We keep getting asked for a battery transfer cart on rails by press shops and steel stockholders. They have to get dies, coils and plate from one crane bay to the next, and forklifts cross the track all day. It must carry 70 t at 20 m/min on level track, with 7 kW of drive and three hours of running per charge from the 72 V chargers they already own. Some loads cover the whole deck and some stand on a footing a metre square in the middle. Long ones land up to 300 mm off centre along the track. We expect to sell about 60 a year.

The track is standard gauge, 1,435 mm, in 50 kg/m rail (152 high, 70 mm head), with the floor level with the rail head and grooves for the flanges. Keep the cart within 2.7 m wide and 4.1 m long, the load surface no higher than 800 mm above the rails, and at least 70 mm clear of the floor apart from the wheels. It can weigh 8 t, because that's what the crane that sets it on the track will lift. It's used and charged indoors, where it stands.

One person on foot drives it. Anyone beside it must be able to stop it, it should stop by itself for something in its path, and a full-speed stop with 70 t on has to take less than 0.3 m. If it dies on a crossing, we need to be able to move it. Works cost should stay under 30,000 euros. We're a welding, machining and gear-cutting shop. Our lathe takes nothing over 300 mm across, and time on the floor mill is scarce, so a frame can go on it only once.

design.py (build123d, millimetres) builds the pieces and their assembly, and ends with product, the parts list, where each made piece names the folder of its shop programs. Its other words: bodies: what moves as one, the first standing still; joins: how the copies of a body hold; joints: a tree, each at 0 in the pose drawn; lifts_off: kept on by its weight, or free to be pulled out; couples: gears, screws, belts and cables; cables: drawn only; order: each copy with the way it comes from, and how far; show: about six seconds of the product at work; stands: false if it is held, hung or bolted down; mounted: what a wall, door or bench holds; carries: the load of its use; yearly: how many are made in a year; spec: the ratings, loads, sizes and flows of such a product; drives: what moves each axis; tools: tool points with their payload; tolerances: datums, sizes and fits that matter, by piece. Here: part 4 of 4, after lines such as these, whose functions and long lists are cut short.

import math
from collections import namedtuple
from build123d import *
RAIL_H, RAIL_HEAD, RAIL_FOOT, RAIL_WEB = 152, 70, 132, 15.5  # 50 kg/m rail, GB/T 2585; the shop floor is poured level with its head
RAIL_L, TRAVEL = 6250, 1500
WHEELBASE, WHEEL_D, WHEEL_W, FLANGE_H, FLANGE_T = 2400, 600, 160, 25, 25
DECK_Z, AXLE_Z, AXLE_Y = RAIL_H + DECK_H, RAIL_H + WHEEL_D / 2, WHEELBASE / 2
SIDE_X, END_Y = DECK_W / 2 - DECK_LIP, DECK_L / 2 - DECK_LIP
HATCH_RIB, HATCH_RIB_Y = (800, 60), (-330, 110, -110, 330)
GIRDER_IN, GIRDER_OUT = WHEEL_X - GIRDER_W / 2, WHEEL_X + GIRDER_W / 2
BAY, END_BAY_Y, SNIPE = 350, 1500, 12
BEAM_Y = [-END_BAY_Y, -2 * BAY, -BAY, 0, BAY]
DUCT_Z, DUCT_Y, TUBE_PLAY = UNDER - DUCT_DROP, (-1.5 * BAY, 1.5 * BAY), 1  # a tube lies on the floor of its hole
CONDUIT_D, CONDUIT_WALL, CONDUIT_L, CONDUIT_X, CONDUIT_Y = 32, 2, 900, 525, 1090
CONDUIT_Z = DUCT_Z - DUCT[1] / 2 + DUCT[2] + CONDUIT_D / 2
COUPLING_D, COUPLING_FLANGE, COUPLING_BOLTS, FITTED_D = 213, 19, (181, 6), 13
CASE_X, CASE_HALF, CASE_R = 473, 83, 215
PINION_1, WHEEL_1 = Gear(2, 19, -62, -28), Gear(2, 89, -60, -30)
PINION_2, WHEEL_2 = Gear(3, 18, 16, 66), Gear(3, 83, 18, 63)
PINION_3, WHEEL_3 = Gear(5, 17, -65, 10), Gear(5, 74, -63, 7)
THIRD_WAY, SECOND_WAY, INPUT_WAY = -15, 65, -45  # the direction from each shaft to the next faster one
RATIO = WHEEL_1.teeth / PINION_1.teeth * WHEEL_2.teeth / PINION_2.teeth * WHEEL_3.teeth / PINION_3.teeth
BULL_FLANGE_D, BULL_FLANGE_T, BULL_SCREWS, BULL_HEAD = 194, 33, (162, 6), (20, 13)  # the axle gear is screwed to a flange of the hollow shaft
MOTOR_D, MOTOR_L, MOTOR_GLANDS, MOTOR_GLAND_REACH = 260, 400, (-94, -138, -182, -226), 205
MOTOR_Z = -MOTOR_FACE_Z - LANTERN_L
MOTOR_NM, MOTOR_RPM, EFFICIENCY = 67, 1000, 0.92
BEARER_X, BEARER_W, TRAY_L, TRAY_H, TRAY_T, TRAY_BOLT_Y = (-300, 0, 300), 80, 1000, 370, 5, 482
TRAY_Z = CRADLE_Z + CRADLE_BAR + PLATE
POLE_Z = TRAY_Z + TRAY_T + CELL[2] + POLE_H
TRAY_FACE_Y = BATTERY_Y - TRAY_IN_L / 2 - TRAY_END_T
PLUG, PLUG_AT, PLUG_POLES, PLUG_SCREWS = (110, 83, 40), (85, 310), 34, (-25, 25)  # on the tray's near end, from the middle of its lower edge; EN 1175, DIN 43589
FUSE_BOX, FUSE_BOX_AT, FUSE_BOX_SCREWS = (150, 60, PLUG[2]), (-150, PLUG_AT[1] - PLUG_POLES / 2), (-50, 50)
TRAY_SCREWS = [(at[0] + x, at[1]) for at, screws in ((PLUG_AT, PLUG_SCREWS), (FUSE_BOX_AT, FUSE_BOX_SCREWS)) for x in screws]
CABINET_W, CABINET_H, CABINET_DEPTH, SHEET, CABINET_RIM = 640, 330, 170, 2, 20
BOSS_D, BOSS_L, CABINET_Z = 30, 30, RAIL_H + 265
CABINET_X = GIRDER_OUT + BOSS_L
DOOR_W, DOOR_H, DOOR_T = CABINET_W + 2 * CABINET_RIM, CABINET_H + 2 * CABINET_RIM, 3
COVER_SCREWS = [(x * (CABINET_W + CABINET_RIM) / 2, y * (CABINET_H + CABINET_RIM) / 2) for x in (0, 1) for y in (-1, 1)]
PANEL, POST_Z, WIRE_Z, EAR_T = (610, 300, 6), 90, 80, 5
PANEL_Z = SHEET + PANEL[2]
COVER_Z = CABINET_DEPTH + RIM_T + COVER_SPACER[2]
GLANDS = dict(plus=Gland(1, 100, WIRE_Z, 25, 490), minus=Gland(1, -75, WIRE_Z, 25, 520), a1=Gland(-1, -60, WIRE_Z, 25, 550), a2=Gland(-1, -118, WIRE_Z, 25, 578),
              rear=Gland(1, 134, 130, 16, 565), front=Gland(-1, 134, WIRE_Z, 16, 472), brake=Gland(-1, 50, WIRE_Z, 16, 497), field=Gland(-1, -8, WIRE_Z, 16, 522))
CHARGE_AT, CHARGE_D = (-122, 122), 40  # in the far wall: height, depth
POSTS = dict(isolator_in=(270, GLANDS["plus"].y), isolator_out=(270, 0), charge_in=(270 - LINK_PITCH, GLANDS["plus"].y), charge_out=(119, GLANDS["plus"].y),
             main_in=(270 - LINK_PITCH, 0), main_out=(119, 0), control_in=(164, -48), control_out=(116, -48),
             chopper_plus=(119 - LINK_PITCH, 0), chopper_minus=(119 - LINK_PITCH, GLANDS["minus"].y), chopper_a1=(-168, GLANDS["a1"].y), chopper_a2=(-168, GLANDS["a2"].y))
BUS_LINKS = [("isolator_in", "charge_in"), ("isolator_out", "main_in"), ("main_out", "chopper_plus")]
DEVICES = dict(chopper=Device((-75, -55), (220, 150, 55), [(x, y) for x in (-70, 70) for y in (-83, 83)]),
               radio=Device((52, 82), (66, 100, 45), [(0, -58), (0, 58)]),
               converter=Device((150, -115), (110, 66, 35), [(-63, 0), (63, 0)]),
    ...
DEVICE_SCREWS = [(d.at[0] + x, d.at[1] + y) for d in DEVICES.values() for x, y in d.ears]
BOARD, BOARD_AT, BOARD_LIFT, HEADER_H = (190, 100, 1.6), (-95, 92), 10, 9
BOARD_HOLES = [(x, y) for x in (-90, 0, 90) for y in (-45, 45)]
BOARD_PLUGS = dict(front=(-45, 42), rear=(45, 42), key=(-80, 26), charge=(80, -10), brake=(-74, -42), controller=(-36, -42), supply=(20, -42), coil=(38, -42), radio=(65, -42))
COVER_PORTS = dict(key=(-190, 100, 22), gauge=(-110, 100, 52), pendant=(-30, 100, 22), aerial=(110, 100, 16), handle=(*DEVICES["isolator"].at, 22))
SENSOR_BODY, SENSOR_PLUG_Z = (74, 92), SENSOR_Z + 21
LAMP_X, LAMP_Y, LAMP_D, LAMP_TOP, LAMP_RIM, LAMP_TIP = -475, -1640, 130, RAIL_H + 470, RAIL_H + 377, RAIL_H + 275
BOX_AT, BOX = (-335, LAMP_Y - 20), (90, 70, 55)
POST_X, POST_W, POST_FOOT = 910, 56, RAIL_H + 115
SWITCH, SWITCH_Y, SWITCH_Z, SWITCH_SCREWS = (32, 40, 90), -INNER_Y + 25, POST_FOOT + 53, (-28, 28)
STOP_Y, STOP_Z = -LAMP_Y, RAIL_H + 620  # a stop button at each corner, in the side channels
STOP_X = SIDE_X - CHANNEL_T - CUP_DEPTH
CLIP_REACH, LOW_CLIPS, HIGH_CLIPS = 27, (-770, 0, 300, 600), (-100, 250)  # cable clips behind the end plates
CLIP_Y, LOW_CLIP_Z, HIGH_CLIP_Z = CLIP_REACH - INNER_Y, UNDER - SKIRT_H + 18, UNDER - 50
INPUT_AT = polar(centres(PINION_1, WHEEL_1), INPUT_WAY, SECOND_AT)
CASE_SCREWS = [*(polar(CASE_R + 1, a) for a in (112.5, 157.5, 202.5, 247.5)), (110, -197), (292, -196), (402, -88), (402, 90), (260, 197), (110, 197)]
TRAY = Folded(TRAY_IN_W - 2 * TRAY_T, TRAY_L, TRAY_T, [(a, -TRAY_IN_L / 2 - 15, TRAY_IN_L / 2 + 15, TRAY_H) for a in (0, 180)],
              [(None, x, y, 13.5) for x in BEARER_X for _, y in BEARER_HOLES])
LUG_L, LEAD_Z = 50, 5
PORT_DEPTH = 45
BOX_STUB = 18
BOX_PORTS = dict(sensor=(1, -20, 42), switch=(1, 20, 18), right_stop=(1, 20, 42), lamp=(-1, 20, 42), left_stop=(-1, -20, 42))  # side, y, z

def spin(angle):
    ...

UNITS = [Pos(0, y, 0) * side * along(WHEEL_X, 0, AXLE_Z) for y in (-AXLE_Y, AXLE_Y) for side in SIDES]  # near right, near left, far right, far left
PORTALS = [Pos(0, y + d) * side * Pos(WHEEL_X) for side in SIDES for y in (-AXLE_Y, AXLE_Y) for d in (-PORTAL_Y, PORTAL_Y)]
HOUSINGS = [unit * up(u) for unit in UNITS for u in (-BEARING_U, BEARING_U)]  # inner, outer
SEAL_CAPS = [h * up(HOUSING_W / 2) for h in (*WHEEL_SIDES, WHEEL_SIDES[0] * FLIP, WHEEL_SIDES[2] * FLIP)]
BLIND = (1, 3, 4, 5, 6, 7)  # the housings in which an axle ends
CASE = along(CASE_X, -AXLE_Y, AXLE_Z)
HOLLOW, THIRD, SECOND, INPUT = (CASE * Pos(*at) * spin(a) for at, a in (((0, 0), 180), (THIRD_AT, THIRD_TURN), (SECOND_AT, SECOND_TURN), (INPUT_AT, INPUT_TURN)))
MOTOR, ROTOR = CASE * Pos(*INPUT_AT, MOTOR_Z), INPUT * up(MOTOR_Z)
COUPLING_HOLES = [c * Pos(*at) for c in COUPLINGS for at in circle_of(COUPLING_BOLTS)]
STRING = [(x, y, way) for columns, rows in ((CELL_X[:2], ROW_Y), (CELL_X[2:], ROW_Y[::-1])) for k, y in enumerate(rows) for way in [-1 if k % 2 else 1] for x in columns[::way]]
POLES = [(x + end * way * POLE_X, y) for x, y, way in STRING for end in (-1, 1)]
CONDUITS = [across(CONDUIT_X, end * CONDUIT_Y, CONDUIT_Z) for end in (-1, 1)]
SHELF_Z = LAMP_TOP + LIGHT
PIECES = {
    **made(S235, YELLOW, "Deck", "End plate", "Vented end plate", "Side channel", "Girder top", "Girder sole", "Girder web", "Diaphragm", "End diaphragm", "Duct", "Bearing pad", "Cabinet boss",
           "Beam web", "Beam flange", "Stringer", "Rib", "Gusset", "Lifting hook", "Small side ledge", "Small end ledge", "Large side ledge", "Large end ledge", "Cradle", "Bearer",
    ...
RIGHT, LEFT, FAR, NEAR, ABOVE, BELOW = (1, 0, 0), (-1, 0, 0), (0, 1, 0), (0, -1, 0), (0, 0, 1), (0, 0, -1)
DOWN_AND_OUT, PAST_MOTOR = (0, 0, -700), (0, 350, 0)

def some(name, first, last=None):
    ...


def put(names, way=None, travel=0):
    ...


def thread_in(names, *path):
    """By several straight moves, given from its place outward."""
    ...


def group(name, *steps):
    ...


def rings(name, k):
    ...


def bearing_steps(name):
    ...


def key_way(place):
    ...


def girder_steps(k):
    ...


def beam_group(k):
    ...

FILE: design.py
def unit_steps(k):
    """A wheel on its axle between two housings; 1 and 2 are driven."""
    out, inward = (RIGHT, LEFT) if k % 2 else (LEFT, RIGHT)
    inner, outer = 2 * k - 1, 2 * k
    screws = lambda cap: some("Cap screw", 6 * cap - 5, 6 * cap)
    seal_cap = lambda cap, way, travel: [group(f"cap {cap}", put(f"Seal cap-{cap}"), put(f"Wheel seal-{cap}", [-v for v in way], 30)), put(f"@cap {cap}", way, travel), put(screws(cap), way, 60)]

    def housing(j, wheel_way, away):
        return [group(f"housing {j}", put(f"Bearing housing-{j}"), put(f"Grease nipple-{j}", BELOW, 30), *seal_cap(j, wheel_way, 50), put(rings("Wheel bearing", j), away, 110)),
                put(f"@housing {j}", away, 520 if j == 1 else 300)]

    def closed(j, way):
        n = BLIND.index(j - 1) + 1
        return [put(f"Axle retainer-{n}", way, 50), *(put(some(f"Retainer {name}", 3 * n - 2, 3 * n), way, 60) for name in ("washer", "screw")),
                put(f"Blind cap-{n}", way, 50), put(screws(len(SEAL_CAPS) + n), way, 60)]

    steps = [put(AXLES[k - 1]), put(f"Wheel key-{k}", key_way(UNITS[k - 1]), 50), put(f"Wheel-{k}", out, 280), put(f"Axle sleeve-{k}", out, 120),
             *housing(outer, inward, out), *closed(outer, out), *housing(inner, out, inward)]
    if k > 2:
        steps += closed(inner, inward)
    else:
        steps += [put(f"Axle sleeve-{4 + k}", inward, 380), *seal_cap(8 + k, inward, 380)]
        steps += [REDUCER, put("@reducer", inward, 440)] if k == 1 else []
        steps += [thread_in(f"Coupling key-{k}", [12 * v for v in key_way(UNITS[k - 1])], [700 * v for v in inward]), put(f"Rigid hub-{k}", inward, 700)]
    steps += [put(some("Shear key", inner, outer), ABOVE, 200), put(some("Shim", inner, outer), ABOVE, 200)]
    return [group(f"wheel unit {k}", *steps), put(f"@wheel unit {k}", BELOW, 750),
            put(some("Housing washer", 8 * k - 7, 8 * k), BELOW, 480), put(some("Housing bolt", 8 * k - 7, 8 * k), BELOW, 540)]


def coupling_steps():
    """Bolts and nuts come from below, three on each side of a coupling."""
    steps = []
    for first, way in ((0, -1), (COUPLING_BOLTS[1], 1)):
        for side in (1, -1):
            holes = [k + 1 for k in range(first, first + COUPLING_BOLTS[1]) if side * (COUPLING_HOLES[k].position.Y + AXLE_Y) > 0]
            steps += [thread_in([f"Coupling {name}-{k}" for k in holes], (way * travel, 0, 0), (0, 60 * side, 0), DOWN_AND_OUT) for name, travel in (("bolt", 60), ("nut", -25))]
    return steps


def end_steps(k):
    out, right, left, s = (NEAR, RIGHT, LEFT, 1) if k == 1 else (FAR, LEFT, RIGHT, -1)
    two = lambda name: some(name, 2 * k - 1, 2 * k)
    return [thread_in(f"Signal gland-{3 + 2 * k}", (0, 60 * s, 0), DOWN_AND_OUT),
            put(f"Sensor bracket-{k}", out, 50), put(two("Bracket screw"), out, 120), put(f"Obstacle sensor-{k}", out, 100),
            put(f"Sensor hood-{k}", out, 110), put(two("Sensor screw"), left, 80), put(two("Sensor nut"), right, 30),
            put([f"Lamp base-{k}", f"Lamp lens-{k}"], BELOW, 200), thread_in(two("Lamp screw"), (0, 0, 20), (-100 * s, 0, 0), DOWN_AND_OUT),
            thread_in(f"Junction box-{k}", (0, 0, 10), (200 * s, 0, 0), DOWN_AND_OUT), thread_in(two("Box screw"), (0, 0, 80), (200 * s, 0, 0), DOWN_AND_OUT),
            group(f"switch {k}", put(f"Travel switch-{k}"), put(f"Signal gland-{4 + 2 * k}", ABOVE, 30)), put(f"@switch {k}", right, 60), put(two("Switch screw"), right, 60)]


AXLES = ["Right axle-1", "Left axle-1", "Idle axle-1", "Idle axle-2"]
END_PLATES = {1: "End plate-1", 2: "Vented end plate-1"}
END_CLIPS = {1: some("Cable clip", 1, 4) + some("Cable clip", 9, 10), 2: some("Cable clip", 5, 8)}
OUTRIGGERS = {1: some("Rib", 1, 5) + some("Lifting hook", 1, 2), 2: some("Rib", 6, 8) + some("Gusset", 1, 2) + some("Lifting hook", 3, 4)}
FRAME = group(
    "frame", put("Deck-1"), put(some("Small side ledge", 1, 2) + some("Large end ledge", 1, 2), BELOW, 50), put(some("Small end ledge", 1, 2) + some("Large side ledge", 1, 2), BELOW, 50),
    *(step for k in (5, 4, 3, 2) for step in (beam_group(k), put(f"@beam {k}", BELOW, 220))),
    put(some("Stringer", 1, 2) + some("Torque arm", 1, 2), NEAR, 1100), beam_group(1), put("@beam 1", NEAR, 350),
    put(some("Cradle", 1, 3), BELOW, 650), put(some("Bearer", 1, len(BEARER_X)), FAR, 1300), *girder_steps(1), *girder_steps(2),
    put("Conduit-1", NEAR, 1200), put("Conduit-2", FAR, 1200), put(OUTRIGGERS[1], RIGHT, 300), put(OUTRIGGERS[2], LEFT, 300),
    *(step for k, out, inward in ((1, RIGHT, LEFT), (2, LEFT, RIGHT))
      for step in (group(f"side {k}", put(f"Side channel-{k}"), put(some("Button cup", 2 * k - 1, 2 * k), inward, 100)), put(f"@side {k}", out, 120))),
    *(step for k, out, inward in ((1, NEAR, FAR), (2, FAR, NEAR))
      for step in (group(f"end {k}", put(END_PLATES[k]), put(END_CLIPS[k], inward, 30), put(some("Towing eye", 2 * k - 1, 2 * k), out, 50)), put(f"@end {k}", out, 80))),
    put(some("Lamp shelf", 1, 2) + some("Switch post", 1, 2), BELOW, 450))
CABLE_WAYS = [
    *(thread_in([f"Conduit bush-{k}" for k in ends], out, DOWN_AND_OUT) for ends, out in (((1, 3), (0, -25, 0)), ((2, 4), (0, 25, 0)))),
    *(thread_in(some("Edge trim", 1, 4)[n::2], out, DOWN_AND_OUT) for n, out in enumerate(((60, 0, 0), (-40, 0, 0))))]
# Each bearing goes on its shaft warm. The four shafts are meshed side by side in a jig and lowered into the case together; the outer rings slide into their seats.
GEAR_TRAIN = group(
    "gear train", put("Hollow shaft-1"), put("Axle gear-1", LEFT, 200), put(some("Gear screw", 1, BULL_SCREWS[1]), LEFT, 200), put(some("Gear dowel", 1, BULL_SCREWS[1]), RIGHT, 120),
    *bearing_steps("Hollow bearing"),
    group("third shaft", put("Third pinion-1"), put("Second gear key-1", key_way(THIRD), 40), put("Second gear-1", RIGHT, 90), put("Third spacer-1", RIGHT, 40), *bearing_steps("Third bearing")),
    put("@third shaft", key_way(CASE * spin(THIRD_WAY)), 150),
    group("second shaft", put("Second pinion-1"), put("First gear key-1", key_way(SECOND), 30), put("First gear-1", LEFT, 70), put("Second spacer-1", LEFT, 40), *bearing_steps("Second bearing")),
    put("@second shaft", key_way(CASE * spin(SECOND_WAY)), 250),
    group("input shaft", put("Input pinion-1"), *bearing_steps("Input bearing")), put("@input shaft", key_way(CASE * spin(INPUT_WAY)), 150))
REDUCER = group(
    "reducer", put("Gear case-1"), put(["Hollow seal-1", "Input seal-1"], RIGHT, 120), put(some("Case dowel", 1, 2), RIGHT, 30), GEAR_TRAIN, put("@gear train", RIGHT, 200),
    group("gear cover", put("Gear cover-1"), put("Hollow seal-2", LEFT, 120)), put("@gear cover", RIGHT, 120), put("Shrink disc-1", LEFT, 70),
    put(some("Case screw", 1, len(CASE_SCREWS)), LEFT, 150), put(["Breather-1", "Sight glass-1", "Drain plug-1", "Torque bush-1"], LEFT, 100), put("Torque bush-2", RIGHT, 90),
    put("Input key-1", key_way(INPUT), 30), put("Input jaw-1", LEFT, 70), put("Jaw screw-1", key_way(INPUT), 260),
    put("Lantern-1", LEFT, 100), put(some("Lantern screw", 1, 4), LEFT, 180), put("Jaw spider-1", LEFT, 130),
    group("motor", put(["Motor stator-1", "Motor rotor-1", "Brake hub-1", "Brake disc-1", "Brake plate-1", "Brake coil-1", "Brake lever-1", "Motor fan-1", "Motor cowl-1"]),
          put("Motor key-1", key_way(ROTOR), 30), put("Motor jaw-1", RIGHT, 70), put("Jaw screw-2", key_way(ROTOR), 40)), put("@motor", LEFT, 130),
    thread_in(some("Motor bolt", 1, 2), (45, 0, 0), (0, 0, 250)), thread_in(some("Motor bolt", 3, 4), (45, 0, 0), (0, 0, -250)))
FLOATING_GROUP = group(
    "floating shaft", put("Floating shaft-1"), put(some("Coupling key", 3, 4), FAR, 30),
    put(["Coupling hub-1", "Coupling sleeve-1"], RIGHT, 130), put(["Coupling hub-2", "Coupling sleeve-2"], LEFT, 130))
BATTERY_GROUP = group(
    "battery", put("Battery tray-1"), put(some("Tray end", 1, 2), ABOVE, 400), *(put(cell, ABOVE, 450) for cell in some("Cell", 1, len(STRING))),
    put(some("Cell connector", 1, len(STRING) - 1) + some("Cable lug", 1, 2), ABOVE, 90), put(some("Pole bolt", 1, len(POLES)), ABOVE, 90),
    put(["Main fuse-1", "Battery socket-1"], NEAR, 60), put(some("Tray end screw", 1, len(TRAY_SCREWS)), NEAR, 70))
FAR_GLANDS, NEAR_GLANDS = (some("Power gland", 1, 2) + ["Signal gland-1"]), (some("Power gland", 3, 4) + some("Signal gland", 2, 4))
CABINET_STEPS = [
    group("cabinet", put("Cabinet-1"), put("Cabinet rim-1", RIGHT, 30), put(some("Rim knuckle", 1, 2), NEAR, 30)), thread_in("@cabinet", (15, 0, 0), DOWN_AND_OUT),
    group("panel", put("Mounting panel-1"), put([f"{n}-1" for n in ("Motor controller", "Radio receiver", "Converter", "Main contactor", "Charge fuse", "Control fuse", "Isolator")], RIGHT, 50),
          put(some("Device screw", 1, len(DEVICE_SCREWS)), RIGHT, 200), put(some("Board spacer", 1, len(BOARD_HOLES)), RIGHT, 200),
          put("Relay board-1", RIGHT, 200), put(some("Board screw", 1, len(BOARD_HOLES)), RIGHT, 200),
          put(some("Link", 1, len(BUS_LINKS)), RIGHT, 120), put(some("Link bolt", 1, 2 * len(BUS_LINKS)), RIGHT, 130)),
    put("@panel", RIGHT, 280), put(some("Cabinet bolt", 1, 4), RIGHT, 300),
    *(thread_in(names, (0, 70 * end, 0), (300, 0, 0)) for names, end in ((FAR_GLANDS + ["Charging socket-1"], 1), (NEAR_GLANDS, -1))),
    *(thread_in([name.replace("gland", "gland nut") for name in names], (0, -15 * end, 0), (300, 0, 0)) for names, end in ((FAR_GLANDS, 1), (NEAR_GLANDS, -1))),
    thread_in("Socket nut-1", (0, -55, 0), (300, 0, 0)), put("Cabinet gasket-1", RIGHT, 100), put(some("Cover spacer", 1, len(COVER_SCREWS)), RIGHT, 100),
    group("cover", put("Cabinet cover-1"), put("Handset pocket-1", RIGHT, 30), put(some("Cover knuckle", 1, 2), NEAR, 30),
          put(["Key switch-1", "Charge gauge-1", "Pendant socket-1", "Aerial-1", "Isolator handle-1"], RIGHT, 110),
          put([*some("Panel nut", 1, 3), "Gauge nut-1", "Signal gland nut-5"], LEFT, 60)),
    put("@cover", RIGHT, 140), thread_in(some("Hinge pin", 1, 2), (0, 0, -70), (120, 0, 0)), put(some("Cover screw", 1, len(COVER_SCREWS)), RIGHT, 110)]
TRACK = some("Rail", 1, 2) + some("Limit magnet", 1, 2)
# The cart is built on its back and turned over onto the rails; the ways in are given as it stands
ORDER = [
    put(TRACK),
    group("cart", FRAME, put("@frame"), *CABLE_WAYS, *(step for k in (1, 2, 3, 4) for step in unit_steps(k)),
          thread_in("Torque pin-1", (-230, 0, 0), PAST_MOTOR, DOWN_AND_OUT), thread_in("Pin keeper-1", (0, 0, 10), (-60, 0, 0), (0, 0, -50), PAST_MOTOR, DOWN_AND_OUT),
          thread_in(some("Keeper screw", 1, 2), (-40, 0, 0), (0, 0, -30), PAST_MOTOR, DOWN_AND_OUT),
          FLOATING_GROUP, put("@floating shaft", BELOW, 500), *coupling_steps(),
          put(some("Stop button", 1, 2), RIGHT, 100), thread_in(some("Panel nut", 4, 5), (-90, 0, 0), DOWN_AND_OUT),
          put(some("Stop button", 3, 4), LEFT, 100), thread_in(some("Panel nut", 6, 7), (90, 0, 0), DOWN_AND_OUT),
          *CABINET_STEPS, *end_steps(1), *end_steps(2)),
    put("@cart", ABOVE, 100), BATTERY_GROUP, put("@battery", ABOVE, 600), put(some("Tray bolt", 1, len(TRAY.holes)), ABOVE, 600), thread_in("Battery plug-1", (40, 0, 0), (0, 0, 400)),
    group("large hatch", put("Large hatch-1"), put(some("Hatch rib", 1, len(HATCH_RIB_Y)), BELOW, 30), put(some("Lifting ring", 5, 8), BELOW, 30)), put("@large hatch", ABOVE, 120),
    group("small hatch", put("Small hatch-1"), put(some("Lifting ring", 1, 4), BELOW, 30)), put("@small hatch", ABOVE, 120), put(some("Hatch screw", 1, 6), ABOVE, 120),
    thread_in("Handset-1", (0, 0, 85), (120, 0, 0))]


def copies_in(steps):
    return [name for step in steps for name in (copies_in(step["steps"]) if "group" in step else step["put"]) if name[0] != "@"]


# ---------------------------------------------------------------- bodies and joins
def wheel_body(k):
    ends = [BLIND.index(j) + 1 for j in (2 * k - 2, 2 * k - 1) if j in BLIND]
    return [AXLES[k - 1], f"Wheel-{k}", f"Wheel key-{k}", f"Axle sleeve-{k}", *some("Wheel bearing inner", 2 * k - 1, 2 * k),
            *(name for n in ends for name in (f"Axle retainer-{n}", *some("Retainer washer", 3 * n - 2, 3 * n), *some("Retainer screw", 3 * n - 2, 3 * n)))]


TURNING = {
    "driven axle": [*wheel_body(1), *wheel_body(2), *some("Axle sleeve", 5, 6), "Shrink disc-1", "Hollow shaft-1", "Axle gear-1",
                    *some("Gear dowel", 1, BULL_SCREWS[1]), *some("Gear screw", 1, BULL_SCREWS[1]), *some("Hollow bearing inner", 1, 2), "Floating shaft-1", *some("Rigid hub", 1, 2),
                    *(name for piece, count in (("key", 4), ("hub", 2), ("sleeve", 2), ("bolt", 12), ("nut", 12)) for name in some(f"Coupling {piece}", 1, count))],
    "right idle wheel": wheel_body(3), "left idle wheel": wheel_body(4),
    "third shaft": ["Third pinion-1", "Second gear-1", "Second gear key-1", "Third spacer-1", *some("Third bearing inner", 1, 2)],
    "second shaft": ["Second pinion-1", "First gear-1", "First gear key-1", "Second spacer-1", *some("Second bearing inner", 1, 2)],
    "motor": ["Input pinion-1", "Input key-1", *some("Input bearing inner", 1, 2), "Input jaw-1", "Jaw spider-1", "Motor jaw-1", *some("Jaw screw", 1, 2), "Motor key-1",
              "Motor rotor-1", "Brake hub-1", "Brake disc-1", "Motor fan-1"]}
CART = [name for name in copies_in(ORDER) if name not in TRACK and not any(name in body for body in TURNING.values())]


def joined(how, one, others):
    return [[other, one, how] for other in others]


def pad_welds(j, end):
    """What is welded to the pad under web j at the near (0) or far (1) end, besides the web."""
    left, outer = j > 2, j % 2 == 0
    portals = [4 * left + 2 * end + n for n in (1, 2)]
    return joined("weld", f"Bearing pad-{j + 4 * end}", [f"Haunch flange-{2 * j - (end != left)}", *(f"Wheel portal-{p}" for p in portals), *(f"Pad bracket-{2 * p - 1 + outer}" for p in portals),
                                                         *([f"Rib-{8 - 2 * end if left else 1 + 2 * end}"] if outer else [])])


# In drive and running gear, screws without a wedge-lock washer or a nylon nut are set with thread locker; the reducer's joint and the bearing caps take liquid sealant.
# MIG fillet welds; the haunch flanges are butt-welded to sole and pad, and the toes at the pads are ground.
WELDS = [
    *joined("weld", "Deck-1", [*some("Girder top", 1, 2), *END_PLATES.values(), *some("Side channel", 1, 2), *some("Beam flange", 1, 10)[::2], *some("Stringer", 1, 2),
                               *OUTRIGGERS[1], *OUTRIGGERS[2], *some("Cradle", 1, 3), *some("Torque arm", 1, 2), *some("Pad bracket", 1, 2 * len(PORTALS)),
                               *(name for size in ("Small", "Large") for edge in ("side", "end") for name in some(f"{size} {edge} ledge", 1, 2))]),
    *(join for j in range(1, 5) for k in [(j + 1) // 2] for join in joined("weld", f"Girder web-{j}", [
        f"Girder top-{k}", f"Girder sole-{k}", *some("Diaphragm", 5 * k - 4, 5 * k), *some("End diaphragm", 2 * k - 1, 2 * k), *some("Duct", 2 * k - 1, 2 * k), *END_PLATES.values(),
        *([*some("Beam web", 1, 5), *some("Cradle", 1, 3)] if j % 2 else OUTRIGGERS[k]), f"Bearing pad-{j}", f"Bearing pad-{j + 4}", *some("Haunch flange", 2 * j - 1, 2 * j),
        *some("Wheel portal", 4 * k - 3, 4 * k), *some("Pad bracket", 8 * k - 7, 8 * k)[1 - j % 2::2]])),
    *(join for j in range(1, 5) for end in (0, 1) for join in pad_welds(j, end)),
    *(join for k in (1, 2) for join in (*joined("weld", f"Girder sole-{k}", some("Haunch flange", 4 * k - 3, 4 * k)), *joined("weld", f"Girder top-{k}", some("Wheel portal", 4 * k - 3, 4 * k)))),
    *joined("weld", "Girder web-2", some("Cabinet boss", 1, 4)),
    # The cross beams' lower flanges are butt-welded to the girders' inner webs, each in line with a diaphragm.
    *(join for j in (1, 3) for join in joined("weld", f"Girder web-{j}", some("Beam flange", 1, 2 * len(BEAM_Y))[1::2])),
    *(join for k in range(1, 6) for join in joined("weld", f"Beam web-{k}", [*some("Beam flange", 2 * k - 1, 2 * k), *(["Conduit-1"] if k < 3 else [])])),
    *(join for k in (1, 2) for join in (*joined("weld", f"Beam web-{k}", some("Stringer", 1, 2)), *joined("weld", f"Side channel-{k}", [*some("Button cup", 2 * k - 1, 2 * k), *OUTRIGGERS[k]]),
                                        *joined("weld", END_PLATES[k], [*some("Side channel", 1, 2), f"Lamp shelf-{k}", f"Switch post-{k}", *END_CLIPS[k], *some("Towing eye", 2 * k - 1, 2 * k)]))),
    *(join for bearer in some("Bearer", 1, len(BEARER_X)) for join in joined("weld", bearer, some("Cradle", 1, 3))),
    *joined("weld", "Beam web-2", some("Torque arm", 1, 2)), *joined("weld", "Conduit-2", some("Cradle", 1, 3)),
    *joined("weld", "Large hatch-1", [*some("Hatch rib", 1, len(HATCH_RIB_Y)), *some("Lifting ring", 5, 8)]), *joined("weld", "Small hatch-1", some("Lifting ring", 1, 4)), *joined("weld", "Battery tray-1", some("Tray end", 1, 2)),
    *joined("weld", "Cabinet rim-1", ["Cabinet-1", *some("Rim knuckle", 1, 2)]), *joined("weld", "Cabinet cover-1", ["Handset pocket-1", *some("Cover knuckle", 1, 2)])]
# Gears, wheels, sleeves and coupling hubs are shrunk on warm. The dowels (m6 in H7) are drawn at their nominal size
PRESS_FITS = [
    *(join for k in (1, 2, 3, 4) for join in joined("press", AXLES[k - 1], [f"Wheel-{k}", f"Axle sleeve-{k}", *some("Wheel bearing inner", 2 * k - 1, 2 * k),
                                                                            *([f"Axle sleeve-{4 + k}", f"Rigid hub-{k}"] if k < 3 else [])])),
    *joined("press", "Floating shaft-1", some("Coupling hub", 1, 2)), *([f"Seal cap-{k}", f"Wheel seal-{k}", "press"] for k in range(1, len(SEAL_CAPS) + 1)),
    *joined("press", "Hollow shaft-1", ["Axle gear-1", *some("Gear dowel", 1, BULL_SCREWS[1]), *some("Hollow bearing inner", 1, 2)]),
    *joined("press", "Third pinion-1", ["Second gear-1", *some("Third bearing inner", 1, 2)]),
    *joined("press", "Second pinion-1", ["First gear-1", *some("Second bearing inner", 1, 2)]), *joined("press", "Input pinion-1", some("Input bearing inner", 1, 2)),
    *joined("press", "Gear case-1", ["Hollow seal-1", "Input seal-1", "Torque bush-1", *some("Case dowel", 1, 2)]), *joined("press", "Gear cover-1", ["Hollow seal-2", "Torque bush-2"]),
    *([f"Rim knuckle-{k}", f"Hinge pin-{k}", "press"] for k in (1, 2)),
    # The wheel bearings' outer rings have transition fits (K7), and are held along the axis by their caps
    *([f"Bearing housing-{k}", f"Wheel bearing outer-{k}", "press"] for k in range(1, len(HOUSINGS) + 1)),
    *([f"Conduit-{(k + 1) // 2}", f"Conduit bush-{k}", "press"] for k in range(1, 2 * len(CONDUITS) + 1))]
# The shrink disc squeezes the hollow shaft onto the axle.
OTHER_JOINS = [*joined("clamp", "Hollow shaft-1", ["Shrink disc-1", "Right axle-1"]), ["Battery plug-1", "Battery socket-1", "press"],
               *([f"Edge trim-{k}", f"Duct-{(k + 1) // 2}", "clamp"] for k in range(1, 5)),
               *joined("glue", "Cabinet rim-1", ["Cabinet gasket-1", *some("Cover spacer", 1, len(COVER_SCREWS))]), ["Handset-1", "Handset pocket-1", "rests"],
               *([cell, "Battery tray-1", "rests"] for cell in some("Cell", 1, len(STRING)))]


# ---------------------------------------------------------------- cables
def cable(d, finish, *way):
    """A cable on the cart along straight runs, with bends of a little over three diameters."""
    way = [Vector(p) for p in way]
    runs = [(b - a).normalized() for a, b in zip(way, way[1:])]
    through = [(way[0], runs[0])]
    for corner, before, after in zip(way[1:], runs, runs[1:]):
        back = 3.2 * d * math.tan(math.radians(before.get_angle(after)) / 2)
        through += [(corner - before * back, before), (corner + after * back, after)]
    through.append((way[-1], runs[-1]))
    return {"d": d, "finish": finish, "through": [["cart", [round(v, 2) for v in point], [round(v, 4) for v in run]] for point, run in through]}


def inside(*points):
    """From the cabinet's coordinates to the cart's."""
    return [(CABINET_X + z, x, CABINET_Z + y) for x, y, z in points]


def post_side(name, dx, dy):
    return POSTS[name][0] + 11 * dx, POSTS[name][1] + 11 * dy, WIRE_Z


def plug(name):
    return BOARD_AT[0] + BOARD_PLUGS[name][0], BOARD_AT[1] + BOARD_PLUGS[name][1], PANEL_Z + BOARD_LIFT + BOARD[2] + HEADER_H


def top_of(name, dx=0, dy=0):
    at, size, _ = DEVICES[name]
    return at[0] + dx, at[1] + dy, PANEL_Z + size[2]


def port(name, dx=0):
    return COVER_PORTS[name][0] + dx, COVER_PORTS[name][1], COVER_Z + DOOR_T - PORT_DEPTH


def post_top(name):
    return *POSTS[name], POST_Z


def socket(dy, dz):
    return CABINET_W / 2 - PORT_DEPTH, CHARGE_AT[0] + dy, CHARGE_AT[1] + dz


def hop(a, b, level, *by, d=4):
    return cable(d, BLUE, *inside(a, (*a[:2], level), *((*p, level) for p in by), (*b[:2], level), b))


def to_cover(a, b, level):
    """By way of a loop beside the hinges, which lets the cover swing open."""
    turn = -20 if a[1] > LOOM_Y else 135
    return hop(a, b, level, (LOOM_X[0], a[1]), (LOOM_X[0], turn), (LOOM_X[1], turn), (LOOM_X[1], LOOM_Y), (b[0], LOOM_Y))


def to_duct(name, z, *start):
    """From inside the cabinet through its gland, and up to the duct's mouth."""
    gland = GLANDS[name]
    x, y = CABINET_X + gland.z, gland.end * gland.lane
    return [*inside(*start), (x, y, CABINET_Z + gland.y), (x, y, z)]


def from_board(name):
    return plug(name), (*plug(name)[:2], GLANDS[name].z)


LOOM_X, LOOM_Y, UPPER_Z = (-295, -255), 70, DUCT_Z + 20
MOTOR_PLUGS = [(CASE_X + MOTOR_Z + z, INPUT_AT[0] - AXLE_Y + MOTOR_GLAND_REACH, AXLE_Z + INPUT_AT[1]) for z in MOTOR_GLANDS]
BLACK, RED, GREY, ORANGE, BLUE = "black rubber", "#b02018 rubber", "grey rubber", "#e06a10 rubber", "#2a5fa8 plastic"
PLUG_Y, PLUS_Z, MINUS_Z = TRAY_FACE_Y - PLUG[2] / 2, *(TRAY_Z + TRAY_T + PLUG_AT[1] + side * PLUG_POLES / 2 for side in (-1, 1))
SOCKET_X, PLUG_X = PLUG_AT[0] - PLUG[0] / 2, PLUG_AT[0] + 1.5 * PLUG[0]


def motor_cable(k, name, d, finish, *start):
    (x, y, z), lane = MOTOR_PLUGS[k], -GLANDS[name].lane
    return cable(d, finish, *to_duct(name, DUCT_Z, *start), (x, lane, DUCT_Z), (x, lane, z), (x, y, z))


def battery_cable(name, finish, level, z, start):
    return cable(14, finish, *to_duct(name, level, start), (GIRDER_IN - 120, GLANDS[name].lane, level), (PLUG_X + 80, PLUG_Y, z), (PLUG_X, PLUG_Y, z))


def from_lug(pole):
    return [(pole[0], pole[1] - LUG_L - out, POLE_Z + LEAD_Z) for out in (0, 55)]


def end_cables(s):
    """From the junction box to lamp, sensor, travel switch and both stop buttons; s is 1 at the near end and -1 at the far one."""
    stub = lambda name, out=0: (BOX_AT[0] + BOX_PORTS[name][0] * (BOX[0] / 2 + BOX_STUB + out), BOX_AT[1] + BOX_PORTS[name][1], SHELF_Z + BOX_PORTS[name][2])
    clipped = lambda z: [(LOW_CLIPS[1] - 50, CLIP_Y, z), (LOW_CLIPS[-1] + 100, CLIP_Y, z), (POST_X - POST_W - 30, LAMP_Y, z)]
    button = lambda side, z: [(side * (GIRDER_OUT + 70), LAMP_Y, z), (side * (GIRDER_OUT + 120), -STOP_Y, STOP_Z), (side * (STOP_X - PORT_DEPTH), -STOP_Y, STOP_Z)]
    front_y, switch_x, low, high = stub("sensor")[1], POST_X + SWITCH[0] / 2, LOW_CLIP_Z - 3.3, LOW_CLIP_Z + 3.3
    ways = [[stub("lamp"), (LAMP_X, LAMP_Y, stub("lamp")[2]), (LAMP_X, LAMP_Y, LAMP_TOP + 12)],
            [stub("sensor"), stub("sensor", 40), (-100, front_y, SENSOR_PLUG_Z), (0, front_y, SENSOR_PLUG_Z), (0, -END_Y - 10, SENSOR_PLUG_Z)],
            [stub("switch"), stub("switch", 50), *clipped(low), (switch_x, LAMP_Y, low), (switch_x, SWITCH_Y, low), (switch_x, SWITCH_Y, SWITCH_Z + SWITCH[2] / 2 - 10)],
            [stub("right_stop"), stub("right_stop", 50), *clipped(high), *button(1, high)],
            [stub("left_stop"), stub("left_stop", 125), (30 - GIRDER_IN, CLIP_Y, LOW_CLIP_Z), (LOW_CLIPS[0] - 60, CLIP_Y, LOW_CLIP_Z), (-GIRDER_OUT, LAMP_Y, LOW_CLIP_Z), *button(-1, LOW_CLIP_Z)]]
    return [cable(d, BLACK, *((s * x, s * y, z) for x, y, z in way)) for d, way in zip((5, 5, 6, 6, 6), ways)]


BOX_TOP = SHELF_Z + BOX[2] + BOX_STUB

# Rails: 72 V, 115 A rated and 230 A peak, from 36 cells through the 250 A fuse and the plug on the tray, then isolator and main contactor (50 mm2, copper links), to the 275 A controller.
#        72 V, 10 A fuse, behind the isolator: the converter, the gauge, and the controller's logic, which precharges its capacitors before the contactor closes.
#        24 V, 10 A, from the converter to the relay board; it feeds the contactor's coil, the brake, the radio, the sensors and the lamps.
# Charging: 63 A fuse and 16 mm2, ahead of the isolator, so that the cart charges switched off; the gas leaves by the windows of the far end plate.
# Motor: armature by two cables of 35 mm2, field by two cores of 2.5 mm2. The controller holds the field, and so 20 m/min at most, laden or empty; the motor has no encoder.
#        It makes the ordinary stops by regeneration, reverses only from standstill, and then sets the brake. The motor's fan is on its shaft.
# Brake: 24 V 2.3 A from the board's brake relay, by the brake cable; its springs apply it when the current fails, and its hand lever frees a dead cart.
# Stop chain: key, the four stop buttons, the charging socket's pilot, and the receiver's stop relays, which open at the stop of handset or pendant and when the signal is lost.
#        It feeds the master relay, which feeds the main contactor, the controller's enable and the brake, and stays off until START is pressed.
# Each end: one seven-core cable to a junction box, for two stop buttons, the lamp, and the obstacle sensor and travel switch, which drop the master relay while the cart runs their way.
# Speed: from the radio receiver, whose aerial stands outside the steel cabinet, or from the pendant, to the controller's throttle input. Neither pole is joined to the frame.
CABLES = [
    cable(14, RED, *from_lug(POLES[0]), (POLES[0][0], PLUG_Y, PLUS_Z), (FUSE_BOX_AT[0] - FUSE_BOX[0] / 2, PLUG_Y, PLUS_Z)),
    cable(14, RED, (FUSE_BOX_AT[0] + FUSE_BOX[0] / 2, PLUG_Y, PLUS_Z), (SOCKET_X, PLUG_Y, PLUS_Z)),
    cable(14, BLACK, *from_lug(POLES[-1]), (SOCKET_X - 60, *from_lug(POLES[-1])[1][1:]), (SOCKET_X - 60, PLUG_Y, MINUS_Z), (SOCKET_X, PLUG_Y, MINUS_Z)),
    battery_cable("plus", RED, DUCT_Z - 10, PLUS_Z, post_side("isolator_in", 1, 0)), battery_cable("minus", BLACK, UPPER_Z, MINUS_Z, post_side("chopper_minus", 1, 0)),
    motor_cable(0, "a2", 13, ORANGE, post_side("chopper_a2", -1, 0)), motor_cable(1, "a1", 13, ORANGE, post_side("chopper_a1", -1, 0)),
    motor_cable(2, "field", 9, ORANGE, *((top_of("chopper")[0] - DEVICES["chopper"].size[0] / 2 - out, GLANDS["field"].y, z) for out, z in ((0, 45), (30, 45), (90, WIRE_Z)))),
    motor_cable(3, "brake", 8, GREY, *from_board("brake")),
    cable(9, GREY, *to_duct("front", CONDUIT_Z, *from_board("front")), (CONDUIT_X, -GLANDS["front"].lane, CONDUIT_Z), (CONDUIT_X, CLIP_Y, CONDUIT_Z), (CONDUIT_X - 200, CLIP_Y, HIGH_CLIP_Z),
          (BOX_AT[0] + 90, CLIP_Y, HIGH_CLIP_Z), (*BOX_AT, HIGH_CLIP_Z), (*BOX_AT, BOX_TOP)),
    cable(9, GREY, *to_duct("rear", CONDUIT_Z, *from_board("rear")), (CONDUIT_X, GLANDS["rear"].lane, CONDUIT_Z), (CONDUIT_X, END_BAY_Y + 100, CONDUIT_Z),
          (-BOX_AT[0], -BOX_AT[1], UPPER_Z), (-BOX_AT[0], -BOX_AT[1], BOX_TOP)),
    *end_cables(1), *end_cables(-1),
    cable(8, RED, *inside(post_side("charge_out", -1, 0), (75, POSTS["charge_out"][1], WIRE_Z), (75, 40, CHARGE_AT[1]), (75, *socket(9, 0)[1:]), socket(9, 0))),
    cable(8, BLACK, *inside(post_side("chopper_minus", 0, -1), (POSTS["chopper_minus"][0], socket(-9, 0)[1], WIRE_Z), (100, *socket(-9, 0)[1:]), socket(-9, 0))),
    cable(4, BLUE, *inside(plug("charge"), (*plug("charge")[:2], socket(0, 10)[2]), (220, *socket(0, 10)[1:]), socket(0, 10))),
    cable(8, RED, *inside((POSTS["control_in"][0], *post_side("main_in", 0, -1)[1:]), post_side("control_in", 0, 1))),
    cable(4, RED, *inside(post_side("control_out", -1, 0), (*top_of("chopper", 95, 15)[:2], WIRE_Z), top_of("chopper", 95, 15))),
    hop(post_top("control_out"), top_of("converter", -30, 15), 106), hop(post_top("chopper_minus"), top_of("converter", -45, 0), 106), hop(top_of("converter", 40, 15), plug("supply"), 112),
    hop(plug("coil"), top_of("main", 0, 20), 106), hop(plug("controller"), top_of("chopper", -56, 67), 84, d=5),
    hop(plug("radio"), top_of("radio", -22, -32), 84, d=6), hop(top_of("radio", -8, -42), top_of("chopper", 65, 70), 77),
    to_cover(plug("key"), port("key"), 96), to_cover(top_of("chopper", -100, 67), port("gauge", -12), 101), to_cover(top_of("chopper", -85, 67), port("gauge", 12), 106),
    to_cover(top_of("radio", -12, 36), port("pendant"), 112), to_cover(top_of("radio", 13, 36), port("aerial"), 120)]

WHEEL_TURN = -360 / (math.pi * WHEEL_D)  # degrees about +x for each mm toward +y
PULL = round(MOTOR_NM * RATIO * EFFICIENCY / (WHEEL_D / 2000), -2)
PAYLOAD_KG = 70000


def hinge(name, place):
    return {"name": name, "type": "hinge", "on": "cart", "moves": name, "at": list(place.position), "axis": [1, 0, 0]}


product = {
    "name": "Rail-guided battery transfer cart, 70 t",
    "yearly": 60,
    "pieces": PIECES,
    "bodies": {"track": TRACK, "cart": CART, **TURNING},
    "joins": [*WELDS, *PRESS_FITS, *OTHER_JOINS],
    "joints": [{"name": "travel", "type": "slide", "on": "track", "moves": "cart", "at": [0, 0, RAIL_H], "axis": [0, 1, 0], "range": [-TRAVEL, TRAVEL], "lifts_off": True},
               hinge("driven axle", UNITS[0]), hinge("right idle wheel", UNITS[2]), hinge("left idle wheel", UNITS[3]),
               hinge("third shaft", THIRD), hinge("second shaft", SECOND), hinge("motor", INPUT)],
    # The cart's weight presses the wheels on the rails.
    "couples": [*({"follows": name, "drive": "travel", "ratio": WHEEL_TURN, "between": [f"Wheel-{k}", f"Rail-{2 - k % 2}"], "friction": True}
                  for name, k in (("driven axle", 1), ("right idle wheel", 3), ("left idle wheel", 4))),
                {"follows": "third shaft", "drive": "driven axle", "ratio": -WHEEL_3.teeth / PINION_3.teeth, "between": ["Third pinion-1", "Axle gear-1"]},
                {"follows": "second shaft", "drive": "third shaft", "ratio": -WHEEL_2.teeth / PINION_2.teeth, "between": ["Second pinion-1", "Second gear-1"]},
                {"follows": "motor", "drive": "second shaft", "ratio": -WHEEL_1.teeth / PINION_1.teeth, "between": ["Input pinion-1", "First gear-1"]}],
    "drives": [{"joint": "travel", "by": ["Motor stator-1", "Motor rotor-1"], "rated": PULL, "peak": 2 * PULL, "speed": round(MOTOR_RPM / RATIO * math.pi * WHEEL_D / 60), "brake": True}],
    "tools": [{"on": "Deck-1", "at": [0, 0, DECK_Z], "payload_kg": PAYLOAD_KG}],
    "carries": [{"on": ["Deck-1"], "newtons": round(PAYLOAD_KG * 9.81)}],
    "stands": False, "mounted": TRACK,  # the rails are set in the floor
    "tolerances": {"together": [["Hollow shaft", "Axle gear"]]},  # the six dowel holes; gear and shaft then stay a pair
    "cables": CABLES,
    "order": ORDER,
    "show": [{"light": True, "seconds": 0.5}, {"move": {"travel": -800}, "seconds": 2.5, "steady": True}, {"move": {"travel": 800}, "seconds": 5, "steady": True},
             {"move": {"travel": 0}, "seconds": 2.5, "steady": True}],
    "spec": {"grams": 7640000, "volts": 72, "watts": 7000, "run_hours": 3},
}
